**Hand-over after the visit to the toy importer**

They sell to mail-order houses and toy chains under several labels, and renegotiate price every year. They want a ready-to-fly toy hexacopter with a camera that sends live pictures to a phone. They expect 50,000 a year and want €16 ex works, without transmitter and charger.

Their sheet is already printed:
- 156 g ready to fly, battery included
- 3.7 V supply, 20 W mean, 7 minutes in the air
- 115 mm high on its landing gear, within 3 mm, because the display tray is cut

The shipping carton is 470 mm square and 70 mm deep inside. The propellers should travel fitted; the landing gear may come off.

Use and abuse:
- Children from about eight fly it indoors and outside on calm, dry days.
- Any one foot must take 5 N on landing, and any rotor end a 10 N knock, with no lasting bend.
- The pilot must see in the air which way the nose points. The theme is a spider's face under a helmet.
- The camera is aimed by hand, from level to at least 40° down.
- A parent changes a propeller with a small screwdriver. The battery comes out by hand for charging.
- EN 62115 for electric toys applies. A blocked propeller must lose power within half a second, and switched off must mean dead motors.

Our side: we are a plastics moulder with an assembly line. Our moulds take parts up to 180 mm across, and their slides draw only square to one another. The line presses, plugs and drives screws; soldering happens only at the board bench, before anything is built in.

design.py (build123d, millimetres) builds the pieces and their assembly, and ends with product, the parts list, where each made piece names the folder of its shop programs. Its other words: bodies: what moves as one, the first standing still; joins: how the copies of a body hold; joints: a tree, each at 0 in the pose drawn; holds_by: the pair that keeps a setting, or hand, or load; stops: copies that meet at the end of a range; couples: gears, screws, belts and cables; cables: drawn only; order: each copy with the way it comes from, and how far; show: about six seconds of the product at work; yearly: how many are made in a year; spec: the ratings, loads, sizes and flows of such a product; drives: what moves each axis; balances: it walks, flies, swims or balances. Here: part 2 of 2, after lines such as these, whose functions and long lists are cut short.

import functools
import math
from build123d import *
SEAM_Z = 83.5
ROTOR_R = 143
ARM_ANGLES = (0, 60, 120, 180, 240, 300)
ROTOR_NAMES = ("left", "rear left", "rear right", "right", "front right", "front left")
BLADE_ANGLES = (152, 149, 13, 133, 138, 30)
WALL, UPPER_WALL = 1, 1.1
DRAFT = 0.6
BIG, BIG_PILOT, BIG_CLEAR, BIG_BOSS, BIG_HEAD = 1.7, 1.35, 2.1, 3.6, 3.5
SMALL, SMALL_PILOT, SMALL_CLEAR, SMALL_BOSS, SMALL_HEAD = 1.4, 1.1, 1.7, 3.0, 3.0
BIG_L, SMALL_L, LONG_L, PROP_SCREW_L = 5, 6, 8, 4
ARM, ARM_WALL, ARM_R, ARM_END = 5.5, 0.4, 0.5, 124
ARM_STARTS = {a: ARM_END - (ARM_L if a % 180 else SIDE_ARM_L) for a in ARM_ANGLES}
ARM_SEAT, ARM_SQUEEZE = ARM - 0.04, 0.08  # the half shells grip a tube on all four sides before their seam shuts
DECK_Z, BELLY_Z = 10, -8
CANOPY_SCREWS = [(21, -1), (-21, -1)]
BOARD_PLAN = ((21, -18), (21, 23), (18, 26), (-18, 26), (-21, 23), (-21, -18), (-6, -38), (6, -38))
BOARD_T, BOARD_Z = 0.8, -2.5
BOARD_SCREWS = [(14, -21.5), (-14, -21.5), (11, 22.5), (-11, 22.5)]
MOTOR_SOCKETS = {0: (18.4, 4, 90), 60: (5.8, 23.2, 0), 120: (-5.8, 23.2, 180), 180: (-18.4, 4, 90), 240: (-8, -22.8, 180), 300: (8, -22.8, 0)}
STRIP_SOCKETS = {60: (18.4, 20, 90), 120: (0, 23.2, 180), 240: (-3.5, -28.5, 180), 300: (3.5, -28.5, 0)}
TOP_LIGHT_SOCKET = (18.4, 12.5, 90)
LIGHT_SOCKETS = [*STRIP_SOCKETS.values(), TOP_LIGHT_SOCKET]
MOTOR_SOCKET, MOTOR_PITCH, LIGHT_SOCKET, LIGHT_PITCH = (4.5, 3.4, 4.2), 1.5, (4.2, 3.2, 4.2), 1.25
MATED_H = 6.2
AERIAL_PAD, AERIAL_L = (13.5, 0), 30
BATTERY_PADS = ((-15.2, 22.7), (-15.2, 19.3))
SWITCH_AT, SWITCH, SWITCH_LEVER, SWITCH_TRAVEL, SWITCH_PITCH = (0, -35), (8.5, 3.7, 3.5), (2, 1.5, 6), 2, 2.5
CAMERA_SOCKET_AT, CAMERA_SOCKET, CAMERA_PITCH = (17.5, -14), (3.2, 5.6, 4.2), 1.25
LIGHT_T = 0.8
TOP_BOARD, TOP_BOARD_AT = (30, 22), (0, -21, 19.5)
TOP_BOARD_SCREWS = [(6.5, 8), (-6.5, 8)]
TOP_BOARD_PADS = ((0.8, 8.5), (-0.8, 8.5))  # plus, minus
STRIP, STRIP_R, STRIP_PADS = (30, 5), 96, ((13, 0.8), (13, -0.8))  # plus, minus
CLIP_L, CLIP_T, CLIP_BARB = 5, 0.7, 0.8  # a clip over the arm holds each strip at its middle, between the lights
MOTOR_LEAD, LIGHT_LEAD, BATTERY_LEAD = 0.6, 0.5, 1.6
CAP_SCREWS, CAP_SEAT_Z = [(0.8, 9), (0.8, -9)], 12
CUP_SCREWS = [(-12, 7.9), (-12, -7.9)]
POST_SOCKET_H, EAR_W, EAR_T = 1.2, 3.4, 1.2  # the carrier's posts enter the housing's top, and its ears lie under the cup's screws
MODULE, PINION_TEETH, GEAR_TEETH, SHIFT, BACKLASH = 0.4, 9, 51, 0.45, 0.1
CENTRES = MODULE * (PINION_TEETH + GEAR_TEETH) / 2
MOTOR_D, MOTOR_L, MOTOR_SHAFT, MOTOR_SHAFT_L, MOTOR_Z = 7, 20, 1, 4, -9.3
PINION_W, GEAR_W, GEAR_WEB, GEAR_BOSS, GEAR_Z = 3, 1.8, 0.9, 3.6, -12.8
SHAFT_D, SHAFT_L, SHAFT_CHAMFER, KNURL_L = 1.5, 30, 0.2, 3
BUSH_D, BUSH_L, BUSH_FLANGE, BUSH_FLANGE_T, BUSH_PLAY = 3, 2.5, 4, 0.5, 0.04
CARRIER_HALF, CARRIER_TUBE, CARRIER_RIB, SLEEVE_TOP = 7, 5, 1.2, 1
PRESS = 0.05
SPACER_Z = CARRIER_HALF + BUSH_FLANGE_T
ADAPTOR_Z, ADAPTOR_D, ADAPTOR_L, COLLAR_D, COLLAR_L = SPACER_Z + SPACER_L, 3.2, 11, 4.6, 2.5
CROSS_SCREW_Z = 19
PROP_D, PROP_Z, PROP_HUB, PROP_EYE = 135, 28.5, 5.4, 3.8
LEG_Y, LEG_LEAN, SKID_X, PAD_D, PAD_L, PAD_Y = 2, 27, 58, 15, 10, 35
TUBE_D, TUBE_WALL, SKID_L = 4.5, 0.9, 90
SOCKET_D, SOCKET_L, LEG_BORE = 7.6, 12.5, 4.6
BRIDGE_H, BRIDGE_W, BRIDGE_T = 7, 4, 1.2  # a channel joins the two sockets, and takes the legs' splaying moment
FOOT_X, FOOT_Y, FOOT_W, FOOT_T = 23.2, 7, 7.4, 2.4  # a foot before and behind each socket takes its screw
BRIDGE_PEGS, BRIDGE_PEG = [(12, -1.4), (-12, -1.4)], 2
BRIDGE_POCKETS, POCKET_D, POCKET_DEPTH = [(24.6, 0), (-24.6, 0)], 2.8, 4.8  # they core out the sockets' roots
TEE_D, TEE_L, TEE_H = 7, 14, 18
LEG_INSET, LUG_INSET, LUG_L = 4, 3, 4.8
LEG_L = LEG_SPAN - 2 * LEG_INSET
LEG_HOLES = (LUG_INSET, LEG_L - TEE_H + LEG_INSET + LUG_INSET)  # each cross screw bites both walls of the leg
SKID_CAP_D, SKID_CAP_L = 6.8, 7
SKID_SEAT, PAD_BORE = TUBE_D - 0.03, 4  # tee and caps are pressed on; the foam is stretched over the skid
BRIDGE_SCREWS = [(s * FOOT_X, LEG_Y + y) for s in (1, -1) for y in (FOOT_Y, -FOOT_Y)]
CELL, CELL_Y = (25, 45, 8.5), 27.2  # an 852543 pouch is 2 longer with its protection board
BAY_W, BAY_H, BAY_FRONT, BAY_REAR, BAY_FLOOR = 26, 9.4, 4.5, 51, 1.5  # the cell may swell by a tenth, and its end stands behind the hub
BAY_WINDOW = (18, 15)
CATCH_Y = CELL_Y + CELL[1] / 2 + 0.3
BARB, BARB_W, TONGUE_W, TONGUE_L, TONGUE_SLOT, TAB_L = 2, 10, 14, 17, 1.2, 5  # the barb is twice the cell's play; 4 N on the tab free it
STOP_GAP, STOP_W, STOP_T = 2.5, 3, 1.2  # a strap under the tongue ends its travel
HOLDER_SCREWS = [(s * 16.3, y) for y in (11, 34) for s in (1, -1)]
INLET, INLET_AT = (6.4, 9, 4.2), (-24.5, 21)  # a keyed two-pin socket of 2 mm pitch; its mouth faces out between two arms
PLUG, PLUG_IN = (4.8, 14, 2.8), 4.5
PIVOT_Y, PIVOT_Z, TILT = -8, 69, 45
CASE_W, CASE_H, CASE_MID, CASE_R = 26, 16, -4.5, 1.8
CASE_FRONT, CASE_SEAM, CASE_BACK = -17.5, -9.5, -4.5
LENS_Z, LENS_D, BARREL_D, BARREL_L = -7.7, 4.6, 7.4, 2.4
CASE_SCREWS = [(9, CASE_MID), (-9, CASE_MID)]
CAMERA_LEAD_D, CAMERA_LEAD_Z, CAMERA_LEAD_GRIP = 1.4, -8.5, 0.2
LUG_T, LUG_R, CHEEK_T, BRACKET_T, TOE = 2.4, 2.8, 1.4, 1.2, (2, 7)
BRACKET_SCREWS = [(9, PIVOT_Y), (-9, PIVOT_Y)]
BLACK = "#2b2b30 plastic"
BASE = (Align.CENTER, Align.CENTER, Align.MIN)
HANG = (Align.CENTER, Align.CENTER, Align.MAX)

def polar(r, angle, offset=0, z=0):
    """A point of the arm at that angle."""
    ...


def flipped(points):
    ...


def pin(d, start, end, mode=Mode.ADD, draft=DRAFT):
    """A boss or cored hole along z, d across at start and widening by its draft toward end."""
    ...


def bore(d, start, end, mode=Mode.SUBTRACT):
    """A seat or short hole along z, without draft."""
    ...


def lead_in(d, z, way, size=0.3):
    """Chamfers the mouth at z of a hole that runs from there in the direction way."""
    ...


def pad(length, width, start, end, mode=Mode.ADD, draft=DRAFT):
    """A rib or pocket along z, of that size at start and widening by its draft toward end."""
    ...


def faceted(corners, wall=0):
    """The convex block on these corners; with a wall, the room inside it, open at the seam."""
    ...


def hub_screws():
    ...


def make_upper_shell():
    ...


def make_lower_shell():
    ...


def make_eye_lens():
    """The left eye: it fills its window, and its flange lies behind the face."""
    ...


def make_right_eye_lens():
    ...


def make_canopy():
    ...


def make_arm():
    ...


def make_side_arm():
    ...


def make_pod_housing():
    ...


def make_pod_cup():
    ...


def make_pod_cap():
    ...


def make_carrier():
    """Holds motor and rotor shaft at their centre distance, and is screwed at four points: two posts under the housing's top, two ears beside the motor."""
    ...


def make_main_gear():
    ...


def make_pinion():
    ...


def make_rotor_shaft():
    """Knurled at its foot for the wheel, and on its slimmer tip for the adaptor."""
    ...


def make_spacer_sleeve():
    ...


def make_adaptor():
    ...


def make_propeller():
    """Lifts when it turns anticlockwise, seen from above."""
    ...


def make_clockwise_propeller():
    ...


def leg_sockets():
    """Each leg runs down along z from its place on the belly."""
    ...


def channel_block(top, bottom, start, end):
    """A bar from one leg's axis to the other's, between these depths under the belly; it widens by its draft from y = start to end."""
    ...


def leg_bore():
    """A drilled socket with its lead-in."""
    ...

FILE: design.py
def make_leg_bridge():
    """Both leg sockets, each with a lug for its cross screw and two feet, on a channel that lies across the belly."""
    front, slope = BRIDGE_T / 2 - BRIDGE_W, math.tan(math.radians(DRAFT))
    foot = [(0, FOOT_W / 2), (FOOT_Y + 1.2, FOOT_W / 2 - 0.6), (FOOT_Y + 2.6, FOOT_W / 2 - 2)]
    with BuildPart() as bridge:
        add([channel_block(-1, BRIDGE_H, y, 0) for y in (front, BRIDGE_T / 2)])
        add(channel_block(BRIDGE_T, BRIDGE_H - BRIDGE_T, -BRIDGE_T / 2, front), mode=Mode.SUBTRACT)
        with Locations((FOOT_X, 0), (-FOOT_X, 0)):
            add(faceted([(i * half, j * y, z) for y, half in foot for z in (1, (y - FOOT_Y) * slope - FOOT_T) for i in (1, -1) for j in (1, -1)]))
        with Locations(*leg_sockets()):
            bore(SOCKET_D, -3, SOCKET_L, Mode.ADD)
            with Locations(Plane.XZ), Locations((0, LEG_INSET + LUG_INSET)):
                pin(SMALL_BOSS + 0.4, LUG_L, 0, draft=1)
                bore(SMALL_PILOT, -LUG_L, LUG_L)
            add(leg_bore(), mode=Mode.SUBTRACT)
        split(bisect_by=Plane.XY, keep=Keep.BOTTOM)
        with Locations(*BRIDGE_POCKETS):
            pin(POCKET_D, -POCKET_DEPTH, 0, Mode.SUBTRACT, 1)
        with Locations(*BRIDGE_PEGS):
            pin(BRIDGE_PEG - 0.3, WALL, 0, draft=8)
        with Locations(*[(x, y - LEG_Y) for x, y in BRIDGE_SCREWS]):
            bore(BIG_CLEAR, -FOOT_T - 0.1, 0)
    return bridge.part


def tube(length):
    with BuildPart() as part:
        Cylinder(TUBE_D / 2, length, align=BASE)
        bore(TUBE_D - 2 * TUBE_WALL, 0, length)
    return part.part


def make_leg():
    with BuildPart() as leg:
        add(tube(LEG_L))
        with Locations(Plane.XZ), Locations(*[(0, z) for z in LEG_HOLES]):
            bore(SMALL_PILOT, -TUBE_D, TUBE_D)
    return leg.part


def make_skid():
    with BuildPart() as skid:
        add(tube(SKID_L))
    return skid.part


def make_skid_tee():
    """The skid runs through it along y; the leg stands in it along z."""
    with BuildPart() as tee:
        bore(TEE_D, 0, TEE_H, Mode.ADD)
        with Locations(Plane.XZ):
            bore(TEE_D + 0.3, -TEE_L / 2, TEE_L / 2, Mode.ADD)
            with Locations((0, TEE_H - LUG_INSET)):
                bore(SMALL_BOSS + 0.6, 0, LUG_L, Mode.ADD)
                bore(SMALL_PILOT, -LUG_L, LUG_L)
            bore(SKID_SEAT, -TEE_L / 2, TEE_L / 2)
            lead_in(SKID_SEAT, TEE_L / 2, -1)
            lead_in(SKID_SEAT, -TEE_L / 2, 1)
        pin(TUBE_D + 0.04, LEG_INSET, TEE_H, Mode.SUBTRACT, 0.5)
        lead_in(TUBE_D + 0.24, TEE_H, -1)
    return tee.part


def make_skid_pad():
    with BuildPart() as foam:
        with BuildSketch(Plane.XZ) as section:
            with BuildLine():
                rim = ThreePointArc((PAD_D / 2 - 0.6, PAD_L / 2), (PAD_D / 2, 0), (PAD_D / 2 - 0.6, -PAD_L / 2))
                Polyline(rim @ 1, (PAD_BORE / 2, -PAD_L / 2), (PAD_BORE / 2, PAD_L / 2), rim @ 0)
            make_face()
            fillet(section.vertices().group_by(Axis.X)[-1], 1.2)
        revolve(axis=Axis.Z)
    return foam.part


def make_skid_cap():
    with BuildPart() as cap:
        pin(SKID_CAP_D - 0.2, SKID_CAP_L, 0, draft=1)
        fillet(cap.edges().group_by(Axis.Z)[-1], 2.2)
        bore(SKID_SEAT, 0, SKID_L / 2 - PAD_Y - PAD_L / 2)
        lead_in(SKID_SEAT, 0, 1)
    return cap.part


# ---------------------------------------------------------------- battery and camera

def inlet_place():
    """On the belly over the battery socket, whose mouth faces along y."""
    return Pos(INLET_AT) * Rot(0, 0, 90)


def holder_room():
    """The cell's bay, open at the rear, with a slot each side of the tongue; and the socket's pocket with a way for its leads and its plug."""
    with BuildPart() as room:
        with Locations((0, (BAY_FRONT + BAY_REAR) / 2 + TAB_L)):
            pad(BAY_W, BAY_REAR - BAY_FRONT + 2 * TAB_L, -BAY_H, 0, draft=3.2)
        with BuildSketch(Plane.XY.offset(-BAY_H)):
            with Locations(*[(s * (TONGUE_W + TONGUE_SLOT) / 2, CATCH_Y) for s in (1, -1)]):
                SlotOverall(2 * TONGUE_L, TONGUE_SLOT, rotation=90)
        extrude(amount=-BAY_FLOOR)
        with Locations(inlet_place()):
            pad(INLET[0] + 0.1, INLET[1] + 0.1, -INLET[2], 0, draft=1)
            with Locations((0, -1.6)):
                pad(PLUG[0] + 0.3, INLET[1] + 7.2, -INLET[2], 0, draft=3)
    return room.part


def stop_gap():
    """The room between the tongue and the strap under it; it widens toward the rear."""
    with BuildPart() as gap:
        with Locations(Plane.XZ), Locations((0, -BAY_H - BAY_FLOOR - STOP_GAP / 2)):
            pad(TONGUE_W + 2 * TONGUE_SLOT, STOP_GAP, STOP_W + 0.5 - BAY_REAR, -BAY_REAR - 5 * TAB_L)
    return gap.part


def make_battery_holder():
    """A tray under the belly, with a barbed tongue behind the cell, a strap that stops the tongue, and a cradle for the battery socket."""
    tab, floor, under = CATCH_Y + TAB_L, -BAY_H, -BAY_H - BAY_FLOOR
    with BuildPart() as holder:
        with Locations((0, (BAY_FRONT + BAY_REAR - WALL) / 2)):
            pad(BAY_W + 2 * WALL - 0.2, BAY_REAR - BAY_FRONT + WALL - 0.2, under, 0, draft=3.2)
        with Locations((0, BAY_REAR - 0.1 - STOP_W / 2)):
            pad(TONGUE_W + 2 * (TONGUE_SLOT + STOP_T), STOP_W - 0.4, under - STOP_GAP - STOP_T, under, draft=3)
        with BuildSketch():
            with Locations(*[(x - math.copysign(1.2, x), y) for x, y in HOLDER_SCREWS]):
                RectangleRounded(6.6, 4.6, 2)
        extrude(amount=-1)
        with Locations(inlet_place()), Locations((0, -2.7)):
            pad(INLET[0] + 2 * WALL + 0.1, INLET[1] + 2 * WALL + 5.5, -INLET[2] - WALL, 0, draft=1)
        add(holder_room(), mode=Mode.SUBTRACT)
        with Locations(*HOLDER_SCREWS):
            bore(BIG_CLEAR, -1, 0)
        with BuildSketch(Plane.XY.offset(floor)), Locations((0, BAY_FRONT + 3 + BAY_WINDOW[1] / 2)):
            RectangleRounded(*BAY_WINDOW, 3)
        extrude(amount=-BAY_FLOOR, mode=Mode.SUBTRACT)
        with BuildSketch(Plane.YZ):
            Polygon((CATCH_Y, under), (tab, under), (tab - 0.05, floor), (tab - 0.8, floor), (CATCH_Y + 0.7, floor + BARB), (CATCH_Y + 0.05, floor + BARB), (CATCH_Y, floor), align=None)
        extrude(amount=BARB_W / 2, both=True)
        add(stop_gap(), mode=Mode.SUBTRACT)
    return holder.part


def case_half(face_y, wall=0):
    """Half of the camera's case, from its seam to the face at face_y; with a wall, the room inside it."""
    way = math.copysign(1, face_y - CASE_SEAM)
    with BuildPart() as half:
        with BuildSketch(Plane.XZ.offset(-CASE_SEAM)), Locations((0, CASE_MID)):
            RectangleRounded(CASE_W - 2 * wall, CASE_H - 2 * wall, CASE_R - wall)
        extrude(amount=-way * (abs(face_y - CASE_SEAM) - wall), taper=1.5)
    return half.part


def make_camera_front():
    ahead = Plane.XZ  # its z points forward, along -y
    with BuildPart() as front:
        add(case_half(CASE_FRONT))
        fillet(front.edges().group_by(Axis.Y)[0], 0.6)
        with Locations(ahead):
            with Locations((0, LENS_Z)):
                pin(BARREL_D, BARREL_L - CASE_FRONT, -CASE_FRONT, draft=4)
            with Locations((6.2, CASE_MID), (-6.2, CASE_MID)):
                pad(1, CASE_H - 2.4, 0.8 - CASE_FRONT, -CASE_FRONT, draft=5)
        add(case_half(CASE_FRONT, WALL), mode=Mode.SUBTRACT)
        with Locations(ahead):
            with Locations((0, LENS_Z)):
                pin(LENS_D + 0.4, BARREL_L - CASE_FRONT, -CASE_SEAM, Mode.SUBTRACT, 1)
            with Locations(*CASE_SCREWS):
                pin(SMALL_BOSS, LIGHT_T - CASE_SEAM, -CASE_FRONT - WALL)
                pin(SMALL_PILOT - 0.06, SMALL_L - 0.3 - CASE_SEAM, -CASE_SEAM, Mode.SUBTRACT, 0.5)
    return front.part


def lead_notch():
    """The camera's lead is laid into this notch at the seam, where the two halves pinch it."""
    with BuildPart() as notch:
        with Locations(Plane.XZ), Locations((CASE_W / 2, CAMERA_LEAD_Z)):
            pad(4 * WALL, CAMERA_LEAD_D, CAMERA_LEAD_GRIP - CAMERA_LEAD_D - CASE_SEAM, -CASE_SEAM, draft=5)
    return notch.part


def make_camera_back():
    """With the lug that lies in the bracket's fork."""
    with BuildPart() as back:
        add(case_half(CASE_BACK))
        with BuildSketch(Plane.YZ):
            Circle(LUG_R)
            Polygon((CASE_BACK - 0.5, -LUG_R - 0.2), (0, -LUG_R), (0, LUG_R), (CASE_BACK - 0.5, LUG_R + 0.2), align=None)
        extrude(amount=LUG_T / 2, both=True)
        add(case_half(CASE_BACK, WALL), mode=Mode.SUBTRACT)
        with Locations(Plane.XZ):
            with Locations(*CASE_SCREWS):
                pin(SMALL_HEAD + 2 * WALL - 0.2, -CASE_SEAM, WALL - CASE_BACK)
                pin(SMALL_HEAD, -CASE_SEAM - 1, -CASE_BACK, Mode.SUBTRACT)
                bore(SMALL_CLEAR, -CASE_BACK, -CASE_SEAM)
        with BuildSketch(Plane.XZ.offset(-CASE_BACK)), Locations((0, CASE_MID - 4.5)), GridLocations(3.6, 0, 6, 1):  # cooling slots
            SlotOverall(3.6, 1.2, rotation=90)
        extrude(amount=WALL, mode=Mode.SUBTRACT)
        add(lead_notch(), mode=Mode.SUBTRACT)
        with Locations(Plane.YZ):
            bore(BIG + 0.15, -LUG_T, LUG_T)
    return back.part


def make_camera_bracket():
    """A plate under the belly with a fork; one screw draws the cheeks on to the camera's lug, and their toes end its tilt."""
    top = SEAM_Z + BELLY_Z - PIVOT_Z
    heel, toe = [polar(CASE_BACK, TILT, -drop)[:2] for drop in TOE]
    with BuildPart() as bracket:
        with BuildSketch(Plane.XY.offset(top)):
            SlotOverall(2 * BRACKET_SCREWS[0][0] + 5, 5)
            with Locations((0, -3)):
                RectangleRounded(9, 14.5, 1.5)
        extrude(amount=-BRACKET_T)
        with Locations((0, CASE_SEAM + 0.7)):  # stop for the level position
            pad(6, 1, CASE_MID + CASE_H / 2, top, draft=2)
        with BuildSketch(Plane.YZ):
            Polygon((-LUG_R, 0), heel, toe, (toe[0] + 1, toe[1]), (LUG_R + 0.6, top), (-LUG_R - 0.6, top), align=None)
        extrude(amount=LUG_T / 2 + CHEEK_T, both=True)
        pad(LUG_T - 0.12, 3 * LUG_R, top - BRACKET_T, toe[1] - 1, Mode.SUBTRACT)
        with Locations(Plane.YZ):
            bore(BIG_BOSS + 0.4, -LUG_T / 2 - CHEEK_T, LUG_T / 2 + CHEEK_T - LONG_L - 0.3, Mode.ADD)
            bore(BIG_PILOT, -LONG_L, 0)
            bore(BIG + 0.15, 0, LONG_L)
        with Locations(*[(x, 0) for x, _ in BRACKET_SCREWS]):
            bore(BIG_CLEAR, top - BRACKET_T, top)
    return bracket.part


# ---------------------------------------------------------------- boards

def make_flight_board():
    with BuildPart() as board:
        with BuildSketch():
            Polygon(*BOARD_PLAN, align=None)
        extrude(amount=BOARD_T)
        with Locations(*BOARD_SCREWS):
            bore(BIG_CLEAR, 0, BOARD_T)
    return board.part


def make_top_light_board():
    with BuildPart() as board:
        Box(*TOP_BOARD, LIGHT_T, align=BASE)
        with Locations(*TOP_BOARD_SCREWS):
            bore(SMALL_CLEAR, 0, LIGHT_T)
    return board.part


def make_light_strip():
    with BuildPart() as strip:
        Box(*STRIP, LIGHT_T, align=BASE)
    return strip.part


def make_light_clip():
    """It shares its strip's origin on the tube's underside, and hooks over the tube's top, which lies toward -z."""
    guide, side = STRIP[1] / 2 + 0.05, ARM / 2 + 0.05
    floor, catch = LIGHT_T - ARM_SQUEEZE / 2, ARM_SQUEEZE / 2 - ARM
    half = [(guide, floor), (guide, 0.1), (side, 0.1), (side, catch), (ARM / 2 - CLIP_BARB, catch), (ARM / 2 - CLIP_BARB, catch - 0.3),
            (side, catch - 1.2), (side + CLIP_T, catch - 1.2), (side + CLIP_T, floor + CLIP_T)]
    with BuildPart() as clip:
        with BuildSketch(Plane.YZ):
            Polygon(*half, *flipped(half[::-1]), align=None)
        extrude(amount=CLIP_L / 2, both=True)
    return clip.part


# ---------------------------------------------------------------- bought parts

def tapping_screw(d, length):
    with BuildPart() as screw:
        Cylinder(0.95 * d, 0.83 * d, align=BASE)
        fillet(screw.edges().group_by(Axis.Z)[-1], 0.4 * d)
        with Locations((0, 0, 0.83 * d)), PolarLocations(0, 2, 0, 180):
            Box(d, 0.25 * d, 0.45 * d, align=HANG, mode=Mode.SUBTRACT)
        Cylinder(d / 2, length - 0.8 * d, align=HANG)
        with Locations((0, 0, -length)):
            Cone(0.09 * d, d / 2, 0.8 * d, align=BASE)
    return screw.part


def make_hub_screw():
    return tapping_screw(BIG, BIG_L)


def make_small_screw():
    return tapping_screw(SMALL, SMALL_L)


def make_leg_screw():
    return tapping_screw(SMALL, LONG_L)


def make_propeller_screw():
    return tapping_screw(SMALL, PROP_SCREW_L)


def make_long_screw():
    return tapping_screw(BIG, LONG_L)


def make_motor_can():
    """Its front face lies on z = 0 and the shaft points down; the leads leave the rear cap."""
    with BuildPart() as can:
        Cylinder(MOTOR_D / 2, MOTOR_L, align=BASE)
        fillet(can.edges().group_by(Axis.Z)[0], 0.4)
        bore(2.5, -0.5, 0, Mode.ADD)
        bore(MOTOR_D - 1, MOTOR_L - 0.4, MOTOR_L)
        bore(MOTOR_SHAFT + 0.06, -0.5, MOTOR_L - 2)
    return can.part


def make_motor_shaft():
    with BuildPart() as shaft:
        bore(MOTOR_SHAFT, -MOTOR_SHAFT_L, MOTOR_L - 3, Mode.ADD)
        chamfer(shaft.edges().group_by(Axis.Z)[0], 0.1)
    return shaft.part


def make_bush():
    with BuildPart() as bush:
        Cylinder(BUSH_FLANGE / 2, BUSH_FLANGE_T, align=BASE)
        Cylinder(BUSH_D / 2, BUSH_L, align=HANG)
        bore(SHAFT_D + BUSH_PLAY, -BUSH_L, BUSH_FLANGE_T)
    return bush.part


def make_battery():
    with BuildPart() as cell:
        Box(*CELL, align=BASE)
        fillet(cell.edges().filter_by(Axis.Y), 1.5)
    return cell.part


def make_battery_socket():
    with BuildPart() as socket:
        Box(*INLET)
        with Locations((0, (INLET[1] - PLUG_IN) / 2)):
            Box(PLUG[0] - PRESS, PLUG_IN, PLUG[2], mode=Mode.SUBTRACT)
            with Locations((0, 0, PLUG[2] / 2)):
                Box(1, PLUG_IN, 0.8, mode=Mode.SUBTRACT)  # keyway
    return socket.part


def make_battery_plug():
    with BuildPart() as plug:
        Box(*PLUG)
        with Locations((0, 0, PLUG[2] / 2)):
            Box(0.9, PLUG[1], 0.7)
        with Locations((0, PLUG[1] / 2 - 2.5)), GridLocations(0, 2, 1, 3):  # grip ribs
            Box(PLUG[0] + 1, 0.8, PLUG[2])
    return plug.part


def make_switch_body():
    """It hangs under the board."""
    with BuildPart() as body:
        Box(*SWITCH, align=HANG)
        with Locations((0, 0, -1)):
            Box(SWITCH_LEVER[0] + SWITCH_TRAVEL, SWITCH_LEVER[1] + 0.1, SWITCH[2], align=HANG, mode=Mode.SUBTRACT)
    return body.part


def make_switch_lever():
    with BuildPart() as lever:
        with Locations((0, 0, -1.05)):
            Box(*SWITCH_LEVER[:2], SWITCH_LEVER[2] + SWITCH[2] - 1.05, align=HANG)
    return lever.part


def make_camera_socket():
    with BuildPart() as socket:
        Box(*CAMERA_SOCKET, align=HANG)
        with Locations((0, 0, -1.2)):
            Box(CAMERA_SOCKET[0] - 1 - PRESS, CAMERA_SOCKET[1] - 1, CAMERA_SOCKET[2], align=HANG, mode=Mode.SUBTRACT)
    return socket.part


def make_camera_plug():
    with BuildPart() as plug:
        with Locations((0, 0, -1.2)):
            Box(CAMERA_SOCKET[0] - 1, CAMERA_SOCKET[1] - 1, 6, align=HANG)
    return plug.part


def lead_socket(length, width, height):
    """It stands on the board, open at the top, with a keyway in one wall."""
    with BuildPart() as socket:
        Box(length, width, height, align=BASE)
        with Locations((0, 0, 1.2)):
            Box(length - 1 - PRESS, width - 1, height, align=BASE, mode=Mode.SUBTRACT)
            with Locations((0, width / 2)):
                Box(1, 1, height, align=BASE, mode=Mode.SUBTRACT)
    return socket.part


def lead_plug(length, width, height):
    """With its key, and a head to grip that still passes through an arm."""
    with BuildPart() as plug:
        with Locations((0, 0, 1.2)):
            Box(length - 1, width - 1, MATED_H - 1.2, align=BASE)
            with Locations((0, width / 2 - 0.4)):
                Box(0.9, 0.6, MATED_H - 1.2, align=BASE)
        with Locations((0, 0, MATED_H)):
            Box(length - 0.3, width - 1, MATED_H - height - 1, align=HANG)
    return plug.part


def make_motor_socket():
    return lead_socket(*MOTOR_SOCKET)


def make_motor_plug():
    return lead_plug(*MOTOR_SOCKET)


def make_light_socket():
    return lead_socket(*LIGHT_SOCKET)


def make_light_plug():
    return lead_plug(*LIGHT_SOCKET)


def make_aerial():
    """A quarter wave of insulated wire, bent back under the canopy."""
    with BuildPart() as aerial:
        with BuildLine(Plane.YZ) as way:
            FilletPolyline((0, 0), (0, AERIAL_L / 2), (AERIAL_L / 2, AERIAL_L / 2), radius=4)
        with BuildSketch():
            Circle(0.4)
        sweep(path=way.wire())
    return aerial.part


def make_camera_module():
    """Board with sensor, radio, lens holder and lens."""
    with BuildPart() as module:
        with BuildSketch(Plane.XZ.offset(-CASE_SEAM)):
            with Locations((0, CASE_MID)):
                RectangleRounded(CASE_W - 3, CASE_H - 2.6, 1.5)
            with Locations(*CASE_SCREWS):
                Circle(SMALL_CLEAR / 2, mode=Mode.SUBTRACT)
        extrude(amount=LIGHT_T)
        with Locations(Plane.XZ.offset(LIGHT_T - CASE_SEAM)):
            with Locations((0, LENS_Z)):
                Box(6.4, 6.4, 4, align=BASE)
                Cylinder(LENS_D / 2, CASE_SEAM - CASE_FRONT + 0.6, align=BASE)
            with Locations((0, -1)):
                Box(9, 5, 1, align=BASE)
    return module.part


# ---------------------------------------------------------------- places

HUB = Pos(0, 0, SEAM_Z)
BELLY = Pos(0, 0, SEAM_Z + BELLY_Z)
CAMERA = Pos(0, PIVOT_Y, PIVOT_Z)
UP = Rot(180, 0, 0)  # a screw that is driven upward
FROM_FRONT, FROM_REAR = Rot(90, 0, 0), Rot(-90, 0, 0)
PODS = [Rot(0, 0, a) * Pos(ROTOR_R, 0, SEAM_Z) for a in ARM_ANGLES]
MOTORS = [pod * Pos(-CENTRES, 0, MOTOR_Z) for pod in PODS]
ROTORS = [Pos(polar(ROTOR_R, a, 0, SEAM_Z)) * Rot(0, 0, blade) for a, blade in zip(ARM_ANGLES, BLADE_ANGLES)]
STRIPS = {a: Rot(0, 0, a) * Pos(STRIP_R, 0, SEAM_Z - ARM / 2) * UP for a in STRIP_SOCKETS}
ARMS = {a: Rot(0, 0, a) * Pos(start, 0, SEAM_Z) for a, start in ARM_STARTS.items()}
BRIDGE = BELLY * Pos(0, LEG_Y)
LEGS = [BRIDGE * place for place in leg_sockets()]
SKIDS = [Pos(s * SKID_X, LEG_Y, PAD_D / 2) * Rot(0, -s * LEG_LEAN, 0) for s in (1, -1)]
INLET_PLACE = BELLY * inlet_place() * Pos(0, 0, -INLET[2] / 2)
PLUG_PLACE = INLET_PLACE * Pos(0, (INLET[1] + PLUG[1]) / 2 - PLUG_IN)
ARM_COPIES = ("Side arm-1", "Arm-1", "Arm-2", "Side arm-2", "Arm-3", "Arm-4")
PROPELLERS = ("Propeller A-1", "Propeller B-1", "Propeller A-2", "Propeller B-2", "Front propeller A-1", "Front propeller B-1")
MOTOR_COPIES = [(f"Motor {'AB'[k % 2]} can-{k // 2 + 1}", f"Motor {'AB'[k % 2]} shaft-{k // 2 + 1}") for k in range(6)]


def at(place, *point):
    return list((place * Pos(*point)).position)


def copies(name, first, last=None):
    return [f"{name}-{n}" for n in range(first, (last or first) + 1)]


def lead(d, finish, *runs):
    """A cable through runs of (body, place, [(point, direction), ...])."""
    return {"d": d, "finish": finish, "through": [[body, at(place, *p), list((Rot(*place.orientation) * Pos(*way)).position.normalized())]
                                                  for body, place, points in runs for p, way in points]}


def socket_place(socket):
    x, y, heading = socket
    return HUB * Pos(x, y, BOARD_Z + BOARD_T) * Rot(0, 0, heading)


def pins(socket, pitch):
    """Plus and minus of a socket on the flight board."""
    return [tuple(at(socket_place(socket), s * pitch / 2, 0)[:2]) for s in (1, -1)]


def lanes(angle, pair):
    """The sides of the arm on which the two leads to these pins run, so that they don't cross."""
    first, second = [polar(x, -angle, y)[1] for x, y in pair]
    return (1, -1) if first > second else (-1, 1)


def down_to(pin_at, source, bend=1.8):
    """The end of a lead that comes from source, arches over and enters its plug from above."""
    way, top = (Vector(*pin_at) - Vector(*source[:2])).normalized(), BOARD_Z + BOARD_T + MATED_H
    return [(tuple(Vector(*pin_at, top + bend) - way * bend), tuple(way)), ((*pin_at, top), (0, 0, -1))]


def arm_leads():
    """A motor's leads go straight through its arm; a strip's enter the pod under the tube, turn round its end, and join them."""
    inward, outward, pod_end, found = (-1, 0, 0), (1, 0, 0), ARM_END - ROTOR_R, []
    for k, (angle, pod) in enumerate(zip(ARM_ANGLES, PODS)):
        mouth, hub_end, top = polar(ARM_STARTS[angle], angle), ARM_STARTS[angle] - ROTOR_R, MOTOR_Z + MOTOR_L - 0.4
        pair = pins(MOTOR_SOCKETS[angle], MOTOR_PITCH)
        for s, colour, end in zip(lanes(angle, pair), (("white", "black"), ("red", "blue"))[k % 2], pair):
            way = [((-12.8, s, top), (0, 0, 1)), ((-10.5, 1.5 * s, top + 2.3), (1, 0.22 * s, 0)), ((-8.2, 2 * s, top), (0, 0, -1)),
                   ((-9.4, 3.9 * s, 6), (-0.6, 0.5 * s, -0.7)), ((-13.3, 4.5 * s, 3.4), (-1, -0.2 * s, -0.4)), ((-16.6, 2.4 * s, 1.8), (-1, -0.7 * s, -0.45)),
                   ((pod_end - 1, 1.2 * s, 0.7), inward), ((hub_end, 0.8 * s, 0.7), inward)]
            found.append(lead(MOTOR_LEAD, colour + " pvc", ("frame", pod, way), ("frame", HUB, down_to(end, mouth))))
        for colour, start, end in zip(("red", "black"), STRIP_PADS, pins(STRIP_SOCKETS[angle], LIGHT_PITCH)) if angle in STRIPS else ():
            x, t, z = at(pod.inverse() * STRIPS[angle], *start, LIGHT_T + LIGHT_LEAD / 2)
            way = [((x, t, z), outward), ((pod_end, t, z), outward), ((pod_end + 1.6, t, z + 1.6), (0, 0, 1)), ((pod_end, t, z + 3.2), inward), ((hub_end, t, z + 3.2), inward)]
            found.append(lead(LIGHT_LEAD, colour + " pvc", ("frame", pod, way), ("frame", HUB, down_to(end, mouth))))
    return found


def hub_leads():
    inlet_z, found = BELLY_Z - INLET[2] / 2, []
    for s, colour, start, end in zip((1, -1), ("red", "black"), TOP_BOARD_PADS, pins(TOP_LIGHT_SOCKET, LIGHT_PITCH)):
        way = [(at(Pos(TOP_BOARD_AT), *start), (0, 0, -1)), ((-7 + s * 0.6, -3, 14), (-0.5, 1, 0)), ((-10 + s * 0.6, 15, 15), (0, 1, 0)),
               ((-2, 23 - s * 0.6, 15), (1, 0, 0)), ((5 - s * 0.6, 17, 11 + s * 0.6), (0.5, -1, -0.7)), ((12, 12.5 + s * 0.6, 6.8), (1, 0, -0.2))]  # slack to lay the top aside
        found.append(lead(LIGHT_LEAD, colour + " pvc", ("frame", HUB, way + down_to(end, (12, 12.5 + s * 0.6)))))
    for s, colour, end in zip((1, -1), ("red", "black"), BATTERY_PADS):
        found.append(lead(BATTERY_LEAD, colour + " silicone", ("frame", INLET_PLACE, [((s, -INLET[1] / 2, 0), (0, -1, 0))]),
                          ("frame", HUB, [((*end, z), (0, 0, 1)) for z in (inlet_z + 3 * BATTERY_LEAD, BOARD_Z)])))
        way = [((-9.5 + s, CELL_Y + CELL[1] / 2, -13), (0, 1, 0)), ((-19 - s, 55 + s, -14), (-1, 0, 0)), ((-29 - 3 * s, 45 + 2 * s, -14), (-0.5, -1, 0)),
               ((-44 - s, 28, -13), (-0.1, -1, 0.3))]
        found.append(lead(BATTERY_LEAD, colour + " silicone", ("frame", HUB, way), ("frame", PLUG_PLACE, [((s, PLUG[1] / 2, 0), (0, -1, 0))])))
    y = CASE_SEAM + CAMERA_LEAD_D / 2
    found.append(lead(CAMERA_LEAD_D, "black pvc", ("camera", CAMERA, [((x, y, CAMERA_LEAD_Z), (1, 0, 0)) for x in (6, CASE_W / 2 + 0.5)]),
                      ("frame", HUB, [((21.5, -14, -18), (0, 0.2, 1)), ((*CAMERA_SOCKET_AT, BOARD_Z - 7.2), (0, 0, 1))])))
    return found


def put(names, way=(0, 0, 1), travel=30):
    return {"put": names if isinstance(names, list) else [names], "from": list(way), "travel": travel}


def arm_steps(k):
    """A motor goes in with its pinion and a shaft with its wheel; the plugs are passed through the tube before it is laid in. The finished arm snaps into the hub."""
    n, below = k + 1, (0, 0, -1)
    strip = [put(f"Light {part}-{m}", below) for m, angle in enumerate(STRIPS, 1) if angle == ARM_ANGLES[k] for part in ("strip", "clip")]
    return [
        {"group": f"motor {n}", "steps": [{"put": list(MOTOR_COPIES[k])}, put(f"Pinion-{n}", below)]},
        {"group": f"shaft {n}", "steps": [{"put": [f"Rotor shaft-{n}"]}, put(f"Main gear-{n}", below)]},
        {"group": f"arm {n}", "steps": [
            {"put": [f"Carrier-{n}"]}, put(f"Bush-{2 * n - 1}"), put(f"Bush-{2 * n}", below), put(f"@motor {n}"), put(f"@shaft {n}", below, 45),
            put(f"Spacer sleeve-{n}"), put(f"Propeller adaptor-{n}"), put(f"Pod housing-{n}"), put(f"Pod cap-{n}"), put(copies("Pod screw", 2 * n - 1, 2 * n)),
            put(ARM_COPIES[k], below), *strip, put(f"Pod cup-{n}", below), put(copies("Pod screw", 2 * n + 11, 2 * n + 12), below)]},
        put(f"@arm {n}")]


def skid_steps(n):
    front, rear, down = (0, -1, 0), (0, 1, 0), polar(1, LEG_LEAN)
    down = ((3 - 2 * n) * down[1], 0, -down[0])
    return [{"group": f"skid {n}", "steps": [
        {"put": [f"Skid tee-{n}"]}, put(f"Skid-{n}", front, 100), put(f"Skid pad-{2 * n - 1}", front), put(f"Skid pad-{2 * n}", rear),
        put(f"Skid cap-{2 * n - 1}", front), put(f"Skid cap-{2 * n}", rear), put(f"Leg-{n}", [-v for v in down]), put(f"Leg screw-{n + 2}", front, 10)]},
        put(f"@skid {n}", down), put(f"Leg screw-{n}", front, 10)]


def moulded(folder, material="ABS", finish=BLACK):
    return {"folder": folder, "material": material, "finish": finish}


def motor(hand, part, grams):
    return {"bought": f"coreless motor 7 x 20, shaft 1 x 4, 3.7 V 1.4 A, 48000 rpm, {hand}", "material": "steel", "finish": "nickel" if part == "can" else "steel", "grams": grams}


SIX, BELOW = range(1, 7), (0, 0, -1)
SMALL_SCREW = {"bought": f"TAPPING {SMALL}x{SMALL_L}"}
BIG_SCREW = {"bought": f"TAPPING {BIG}x{BIG_L}"}
LONG_SCREW = {"bought": f"TAPPING {BIG}x{LONG_L}"}
LEAD_SOCKETS, LEAD_PLUGS = [copies(f"Motor {part}", 1, 6) + copies(f"Light {part}", 1, 5) for part in ("socket", "plug")]
SWITCH_NAME = "miniature board slide switch, two positions, 50 V 0.5 A"

product = {
    "name": "Toy camera hexacopter drone",
    "yearly": 50000,
    "balances": True,
    "pieces": {
        "Lower shell": moulded("lower_shell"),
        "Upper shell": moulded("upper_shell"),
        "Canopy": moulded("canopy"),
        "Left eye lens": moulded("left_eye_lens", "PC", "white plastic"),
        "Right eye lens": moulded("right_eye_lens", "PC", "white plastic"),
        "Arm": {"folder": "arm", "material": "aluminium 6063-T6", "finish": "aluminium"},
        "Side arm": {"folder": "side_arm", "material": "aluminium 6063-T6", "finish": "aluminium"},
        "Pod housing": moulded("pod_housing"),
        "Pod cup": moulded("pod_cup"),
        "Pod cap": moulded("pod_cap"),
        "Carrier": moulded("carrier", "PA6-GF30"),
        "Main gear": moulded("main_gear", "acetal (POM)", "white plastic"),
        "Pinion": moulded("pinion", "acetal (POM)", "white plastic"),
        "Rotor shaft": {"folder": "rotor_shaft", "material": "stainless steel 304", "finish": "steel"},
        "Spacer sleeve": {"folder": "spacer_sleeve", "material": "brass C260", "finish": "brass"},
        "Propeller adaptor": moulded("propeller_adaptor", "acetal (POM)"),
        "Propeller A": moulded("propeller_a", "PP"),
        "Propeller B": moulded("propeller_b", "PP"),
        "Front propeller A": moulded("propeller_a", "PP", "white plastic"),
        "Front propeller B": moulded("propeller_b", "PP", "white plastic"),
        "Leg bridge": moulded("leg_bridge"),
        "Leg": {"folder": "leg", "material": "PC", "finish": BLACK},
        "Skid": {"folder": "skid", "material": "ABS", "finish": BLACK},
        "Skid tee": moulded("skid_tee"),
        "Skid cap": moulded("skid_cap"),
        "Skid pad": moulded("skid_pad", "foam", "black foam"),
        "Battery holder": moulded("battery_holder"),
        "Camera front": moulded("camera_front"),
        "Camera back": moulded("camera_back"),

        "Camera bracket": moulded("camera_bracket"),
        "Flight board": {"folder": "flight_board", "material": "FR4", "finish": "green plastic"},
        "Top light board": {"folder": "top_light_board", "material": "FR4", "finish": "white plastic"},
        "Light strip": {"folder": "light_strip", "material": "FR4", "finish": "white plastic"},
        "Light clip": moulded("light_clip", "acetal (POM)"),
        "Motor A can": motor("black and white leads", "can", 3.3),
        "Motor A shaft": motor("black and white leads", "shaft", 0.18),
        "Motor B can": motor("red and blue leads", "can", 3.3),
        "Motor B shaft": motor("red and blue leads", "shaft", 0.18),
        "Bush": {"bought": "flanged sintered bush 1.5 x 3 x 2.5, flange 4 x 0.5, oiled", "material": "sintered bronze", "finish": "bronze", "grams": 0.12},
        "Battery": {"bought": "lithium polymer battery 852543, 3.7 V 0.65 Ah 25C, with protection board and thermistor", "material": "foil pouch", "finish": "silver foil", "grams": 17},
        "Battery socket": {"bought": "keyed two-pin socket, 2 mm pitch, 9 A lasting, 15 A for seconds", "material": "PA6", "finish": "white plastic", "grams": 0.3},
        "Battery plug": {"bought": "keyed two-pin plug, 2 mm pitch, 9 A lasting, 15 A for seconds", "material": "PA6", "finish": "white plastic", "grams": 0.2},
        "Power switch body": {"bought": SWITCH_NAME, "material": "zinc steel", "finish": "zinc steel", "grams": 0.24},
        "Power switch lever": {"bought": SWITCH_NAME, "material": "pom", "finish": "black plastic", "grams": 0.04},
        "Camera socket": {"bought": "keyed three-pin board socket, 1.25 mm pitch", "material": "PA6", "finish": "white plastic", "grams": 0.1},
        "Camera plug": {"bought": "keyed three-pin plug, 1.25 mm pitch", "material": "PA6", "finish": "white plastic", "grams": 0.08},
        "Motor socket": {"bought": "keyed two-pin board socket, 1.5 mm pitch, 2.5 A", "material": "PA6", "finish": "white plastic", "grams": 0.07},
        "Motor plug": {"bought": "keyed two-pin plug, 1.5 mm pitch, 2.5 A", "material": "PA6", "finish": "white plastic", "grams": 0.05},
        "Light socket": {"bought": "keyed two-pin board socket, 1.25 mm pitch, 1 A", "material": "PA6", "finish": "white plastic", "grams": 0.06},
        "Light plug": {"bought": "keyed two-pin plug, 1.25 mm pitch, 1 A", "material": "PA6", "finish": "white plastic", "grams": 0.04},
        "Aerial": {"bought": "wire aerial, 2.4 GHz, 0.8 x 30", "material": "copper", "finish": "white plastic", "grams": 0.05},
        "Camera module": {"bought": "VGA camera module with lens, Wi-Fi radio and chip aerial, 3.7 V 0.25 A", "material": "FR4", "finish": "black glass", "grams": 2},
        "Hub screw": BIG_SCREW,
        "Board screw": BIG_SCREW,
        "Pod screw": {**SMALL_SCREW, "finish": "blackened steel"},
        "Propeller screw": {"bought": f"TAPPING {SMALL}x{PROP_SCREW_L}"},
        "Leg screw": {"bought": f"TAPPING {SMALL}x{LONG_L}", "finish": "blackened steel"},
        "Case screw": SMALL_SCREW,
        "Bridge screw": LONG_SCREW,
        "Pivot screw": LONG_SCREW,
    },
    "bodies": {  # each spacer sleeve floats on its shaft, and is counted with its rotor
        "frame": ["Lower shell-1"],
        **{f"{name} rotor": [f"{part}-{k + 1}" for part in ("Rotor shaft", "Main gear", "Spacer sleeve", "Propeller adaptor", "Propeller screw")] + [PROPELLERS[k]] for k, name in enumerate(ROTOR_NAMES)},
        **{f"{name} motor": [MOTOR_COPIES[k][1], f"Pinion-{k + 1}"] for k, name in enumerate(ROTOR_NAMES)},
        "camera": ["Camera back-1", "Camera front-1", "Camera module-1", "Case screw-3", "Case screw-4"],
        "switch lever": ["Power switch lever-1"],
    },
    "joins": [
        *[[f"Bush-{n}", f"Carrier-{(n + 1) // 2}", "press"] for n in range(1, 13)],
        *[[can, f"Carrier-{n}", "press"] for n, (can, _) in zip(SIX, MOTOR_COPIES)],
        *[[f"Pinion-{n}", shaft, "press"] for n, (_, shaft) in zip(SIX, MOTOR_COPIES)],
        *[[f"{part}-{n}", f"Rotor shaft-{n}", "press"] for part in ("Main gear", "Propeller adaptor") for n in SIX],
        *[[f"Light clip-{n}", ARM_COPIES[ARM_ANGLES.index(a)], "snap"] for n, a in enumerate(STRIPS, 1)],
        *[[f"Light strip-{n}", f"Light clip-{n}", "snap"] for n in range(1, 5)],
        *[[arm, "Lower shell-1", "snap"] for arm in ARM_COPIES],
        *[[f"{side} eye lens-1", "Upper shell-1", "press"] for side in ("Left", "Right")],
        *[[f"Skid-{n}", f"Skid tee-{n}", "press"] for n in (1, 2)],
        *[[f"{part}-{n}", f"Skid-{(n + 1) // 2}", "press"] for part in ("Skid pad", "Skid cap") for n in range(1, 5)],
        ["Power switch body-1", "Flight board-1", "solder"],
        ["Camera socket-1", "Flight board-1", "solder"],
        ["Aerial-1", "Flight board-1", "solder"],
        *[[socket, "Flight board-1", "solder"] for socket in LEAD_SOCKETS],
        *[[plug, socket, "press"] for plug, socket in zip(LEAD_PLUGS, LEAD_SOCKETS)],  # all plugs hold by their contacts' springs and pull out by hand
        ["Camera plug-1", "Camera socket-1", "press"],
        ["Battery plug-1", "Battery socket-1", "press"],
        ["Battery-1", "Battery holder-1", "snap"],
    ],
    "joints": [
        *[{"name": f"{name} rotor", "type": "hinge", "on": "frame", "moves": f"{name} rotor", "at": at(pod, 0, 0, 0), "axis": [0, 0, 1]} for name, pod in zip(ROTOR_NAMES, PODS)],
        *[{"name": f"{name} motor", "type": "hinge", "on": "frame", "moves": f"{name} motor", "at": at(place, 0, 0, 0), "axis": [0, 0, 1]} for name, place in zip(ROTOR_NAMES, MOTORS)],
        {"name": "camera tilt", "type": "hinge", "on": "frame", "moves": "camera", "at": at(CAMERA, 0, 0, 0), "axis": [1, 0, 0], "range": [0, TILT], "holds_by": ["Camera bracket-1", "Camera back-1"]},
        {"name": "power switch", "type": "slide", "on": "frame", "moves": "switch lever", "at": at(HUB, *SWITCH_AT, BOARD_Z - 2), "axis": [1, 0, 0], "range": [0, SWITCH_TRAVEL],
         "holds_by": ["Power switch body-1", "Power switch lever-1"]},
    ],
    "stops": [{"joint": "camera tilt", "at": angle, "between": ["Camera back-1", "Camera bracket-1"]} for angle in (0, TILT)],
    "couples": [{"follows": f"{name} motor", "drive": f"{name} rotor", "ratio": -GEAR_TEETH / PINION_TEETH, "between": [f"Pinion-{n}", f"Main gear-{n}"]} for n, name in zip(SIX, ROTOR_NAMES)],
    "drives": [{"joint": f"{name} rotor", "by": list(parts), "rated": 0.003, "peak": 0.005, "speed": 6300 * 6} for name, parts in zip(ROTOR_NAMES, MOTOR_COPIES)],
    # Cell, 3.7 V, 16 A: plug, socket and two leads of 22 AWG to the flight board.
    # Power rail, 3.7 V, 5.3 A mean and 10.7 A at full throttle, through a 2 milliohm shunt and the main MOSFET. Only a running controller holds that on,
    #   so the slide switch leaves the motors dead, even behind a transistor that has failed short.
    #   Six motors, 0.85 A each in hover and 1.75 A at full throttle: a MOSFET, a diode and a 2.5 A socket each, a 0.6 mm pair through the arm. No brakes, no encoders.
    #   Blocked or at rest, a motor would take 5.4 A. The controller reads the shunt, ramps the pulse width so that a motor stays under 2 A and the
    #   rail under 11 A (9 A after ten seconds), and shuts all gates within 0.2 s when the rail takes 1.5 A more than the pulse widths call for.
    #   Four strips, by 0.5 mm pairs through the arms, and the top lights, 0.18 A together: a socket each, all on one more MOSFET.
    # Switched rail, 3.7 V, 0.3 A, through the slide switch: the camera, 0.25 A, by its three-core lead and socket; the cell's divider; the regulator.
    # 3.0 V rail, 40 mA, from the regulator: controller, motion sensor, shunt amplifier, and the radio with its wire aerial.
    # Only the battery socket's leads are soldered to the flight board, before this is fitted; all others are plugged in from above or through the belly.
    "cables": arm_leads() + hub_leads(),
    "order": [
        {"put": ["Lower shell-1"]},
        put("Leg bridge-1", BELOW), put(copies("Bridge screw", 1, 4), BELOW),
        {"group": "board", "steps": [{"put": ["Flight board-1"]}, put(["Power switch body-1", "Power switch lever-1"], BELOW), put("Camera socket-1", BELOW), put(LEAD_SOCKETS), put("Aerial-1")]},
        put("@board"), put(copies("Board screw", 1, 4)),
        {"group": "holder", "steps": [{"put": ["Battery holder-1"]}, put("Battery socket-1")]},
        put("@holder", BELOW), put(copies("Hub screw", 15, 18), BELOW),
        *[step for k in range(6) for step in arm_steps(k)],
        put(LEAD_PLUGS[:-1], travel=10),
        {"group": "canopy", "steps": [{"put": ["Canopy-1"]}, put("Top light board-1", BELOW), put(copies("Case screw", 1, 2), BELOW)]},
        {"group": "top", "steps": [{"put": ["Upper shell-1"]}, put(["Left eye lens-1", "Right eye lens-1"], BELOW), put("@canopy"), put(copies("Hub screw", 21, 22), BELOW)]},
        put(LEAD_PLUGS[-1], travel=10), put("@top"), put(copies("Hub screw", 1, 14), BELOW),
        {"group": "camera", "steps": [{"put": ["Camera front-1"]}, put("Camera module-1", (0, 1, 0)), put("Camera back-1", (0, 1, 0)), put(copies("Case screw", 3, 4), (0, 1, 0)),
                                      put("Camera bracket-1"), put("Pivot screw-1", (1, 0, 0))]},
        put("@camera", BELOW), put(copies("Hub screw", 19, 20), BELOW), put("Camera plug-1", BELOW, 15),
        *skid_steps(1), *skid_steps(2),
        *[step for n, blade in zip(SIX, BLADE_ANGLES) for step in (put(PROPELLERS[n - 1]), put(f"Propeller screw-{n}", polar(1, blade - 90), 10))],
        put("Battery-1", (0, 1, 0), 50), put("Battery plug-1", (-1, 0, 0), 15),
    ],
    "show": [
        {"move": {"power switch": SWITCH_TRAVEL}, "seconds": 0.4},
        {"light": True, "seconds": 0.3},
        {"move": {f"{name} rotor": (-1) ** k * 360 for k, name in enumerate(ROTOR_NAMES)}, "seconds": 1.5},
        {"move": {"camera tilt": TILT, **{f"{name} rotor": (-1) ** k * 1440 for k, name in enumerate(ROTOR_NAMES)}}, "seconds": 2, "steady": True},
        {"move": {"camera tilt": 0, **{f"{name} rotor": (-1) ** k * 2520 for k, name in enumerate(ROTOR_NAMES)}}, "seconds": 2, "steady": True},
    ],
    "spec": {"size": [None, None, 115], "grams": 156, "volts": 3.7, "watts": 20, "run_hours": 0.117},
}

if __name__ == "__main__":
    arm, side_arm, housing, cup, cap, carrier = make_arm(), make_side_arm(), make_pod_housing(), make_pod_cup(), make_pod_cap(), make_carrier()
    gear, pinion, shaft, sleeve, adaptor, bush = make_main_gear(), make_pinion(), make_rotor_shaft(), make_spacer_sleeve(), make_adaptor(), make_bush()
    can, motor_shaft, propeller_a, propeller_b = make_motor_can(), make_motor_shaft(), make_propeller(), make_clockwise_propeller()
    leg, skid, tee, foam, skid_cap = make_leg(), make_skid(), make_skid_tee(), make_skid_pad(), make_skid_cap()
    strip, clip = make_light_strip(), make_light_clip()
    big, small, short, long, cross = make_hub_screw(), make_small_screw(), make_propeller_screw(), make_long_screw(), make_leg_screw()
    motor_socket, motor_plug, light_socket, light_plug = make_motor_socket(), make_motor_plug(), make_light_socket(), make_light_plug()
    assembly = Compound(children=[
        HUB * make_lower_shell(),  # Lower shell-1
        HUB * make_upper_shell(),  # Upper shell-1
        HUB * make_canopy(),  # Canopy-1
        HUB * make_eye_lens(),  # Left eye lens-1
        HUB * make_right_eye_lens(),  # Right eye lens-1
        *[place * arm for a, place in ARMS.items() if a % 180],  # Arm
        *[place * side_arm for a, place in ARMS.items() if not a % 180],  # Side arm
        *[pod * housing for pod in PODS],  # Pod housing
        *[pod * cup for pod in PODS],  # Pod cup
        *[pod * cap for pod in PODS],  # Pod cap
        *[pod * carrier for pod in PODS],  # Carrier
        *[pod * place * bush for pod in PODS for place in (Pos(0, 0, CARRIER_HALF), Pos(0, 0, -CARRIER_HALF) * UP)],  # Bush
        *[place * can for place in MOTORS[0::2]],  # Motor A can
        *[place * motor_shaft for place in MOTORS[0::2]],  # Motor A shaft
        *[place * can for place in MOTORS[1::2]],  # Motor B can
        *[place * motor_shaft for place in MOTORS[1::2]],  # Motor B shaft
        *[place * Pos(0, 0, PINION_W - MOTOR_SHAFT_L) * UP * pinion for place in MOTORS],  # Pinion
        *[pod * Pos(0, 0, GEAR_Z) * gear for pod in PODS],  # Main gear
        *[pod * Pos(0, 0, GEAR_Z) * shaft for pod in PODS],  # Rotor shaft
        *[pod * Pos(0, 0, SPACER_Z) * sleeve for pod in PODS],  # Spacer sleeve
        *[rotor * Pos(0, 0, ADAPTOR_Z) * adaptor for rotor in ROTORS],  # Propeller adaptor
        *[ROTORS[k] * Pos(0, 0, PROP_Z) * propeller_a for k in (0, 2)],  # Propeller A
        *[ROTORS[k] * Pos(0, 0, PROP_Z) * propeller_b for k in (1, 3)],  # Propeller B
        ROTORS[4] * Pos(0, 0, PROP_Z) * propeller_a,  # Front propeller A-1
        ROTORS[5] * Pos(0, 0, PROP_Z) * propeller_b,  # Front propeller B-1
        *[rotor * Pos(0, 0.15 - PROP_HUB / 2, CROSS_SCREW_Z) * FROM_FRONT * short for rotor in ROTORS],  # Propeller screw
        *[pod * Pos(x, y, CAP_SEAT_Z) * small for pod in PODS for x, y in CAP_SCREWS],  # Pod screw
        *[pod * Pos(x, y, -EAR_T - WALL) * UP * small for pod in PODS for x, y in CUP_SCREWS],  # Pod screw
        HUB * Pos(0, 0, BOARD_Z) * make_flight_board(),  # Flight board-1
        *[HUB * Pos(x, y, BOARD_Z + BOARD_T) * big for x, y in BOARD_SCREWS],  # Board screw
        HUB * Pos(*SWITCH_AT, BOARD_Z) * make_switch_body(),  # Power switch body-1
        HUB * Pos(*SWITCH_AT, BOARD_Z) * Pos(-SWITCH_TRAVEL / 2, 0) * make_switch_lever(),  # Power switch lever-1
        HUB * Pos(*CAMERA_SOCKET_AT, BOARD_Z) * make_camera_socket(),  # Camera socket-1
        HUB * Pos(*CAMERA_SOCKET_AT, BOARD_Z) * make_camera_plug(),  # Camera plug-1
        *[socket_place(spot) * motor_socket for spot in MOTOR_SOCKETS.values()],  # Motor socket
        *[socket_place(spot) * motor_plug for spot in MOTOR_SOCKETS.values()],  # Motor plug
        *[socket_place(spot) * light_socket for spot in LIGHT_SOCKETS],  # Light socket
        *[socket_place(spot) * light_plug for spot in LIGHT_SOCKETS],  # Light plug
        HUB * Pos(*AERIAL_PAD, BOARD_Z + BOARD_T) * make_aerial(),  # Aerial-1
        HUB * Pos(*TOP_BOARD_AT) * make_top_light_board(),  # Top light board-1
        *[HUB * Pos(*TOP_BOARD_AT) * Pos(x, y) * UP * small for x, y in TOP_BOARD_SCREWS],  # Case screw
        *[place * strip for place in STRIPS.values()],  # Light strip
        *[place * clip for place in STRIPS.values()],  # Light clip
        BELLY * make_battery_holder(),  # Battery holder-1
        BELLY * Pos(0, CELL_Y, -BAY_H) * make_battery(),  # Battery-1
        INLET_PLACE * make_battery_socket(),  # Battery socket-1
        PLUG_PLACE * make_battery_plug(),  # Battery plug-1
        CAMERA * make_camera_bracket(),  # Camera bracket-1
        CAMERA * make_camera_back(),  # Camera back-1
        CAMERA * make_camera_front(),  # Camera front-1
        CAMERA * make_camera_module(),  # Camera module-1
        *[CAMERA * Pos(x, CASE_SEAM + 1, z) * FROM_REAR * small for x, z in CASE_SCREWS],  # Case screw
        CAMERA * Pos(LUG_T / 2 + CHEEK_T, 0) * Rot(0, 90, 0) * long,  # Pivot screw-1
        *[HUB * Pos(x, y, -1) * UP * big for x, y in hub_screws()],  # Hub screw
        *[BELLY * Pos(x, y, -1) * UP * big for x, y in HOLDER_SCREWS],  # Hub screw
        *[BELLY * Pos(x, y, -BRACKET_T) * UP * big for x, y in BRACKET_SCREWS],  # Hub screw
        *[HUB * Pos(x, y, DECK_Z - UPPER_WALL) * UP * big for x, y in CANOPY_SCREWS],  # Hub screw
        BRIDGE * make_leg_bridge(),  # Leg bridge-1
        *[BELLY * Pos(x, y, -FOOT_T) * UP * long for x, y in BRIDGE_SCREWS],  # Bridge screw
        *[place * Pos(0, 0, LEG_INSET) * leg for place in LEGS],  # Leg
        *[place * Pos(0, -LUG_L, LEG_INSET + LUG_INSET) * FROM_FRONT * cross for place in LEGS],  # Leg screw
        *[place * Pos(0, -LUG_L, TEE_H - LUG_INSET) * FROM_FRONT * cross for place in SKIDS],  # Leg screw
        *[place * tee for place in SKIDS],  # Skid tee
        *[place * Pos(0, SKID_L / 2) * FROM_FRONT * skid for place in SKIDS],  # Skid
        *[place * turn * Pos(0, 0, PAD_Y) * foam for place in SKIDS for turn in (FROM_FRONT, FROM_REAR)],  # Skid pad
        *[place * turn * Pos(0, 0, PAD_Y + PAD_L / 2) * skid_cap for place in SKIDS for turn in (FROM_FRONT, FROM_REAR)],  # Skid cap
    ])
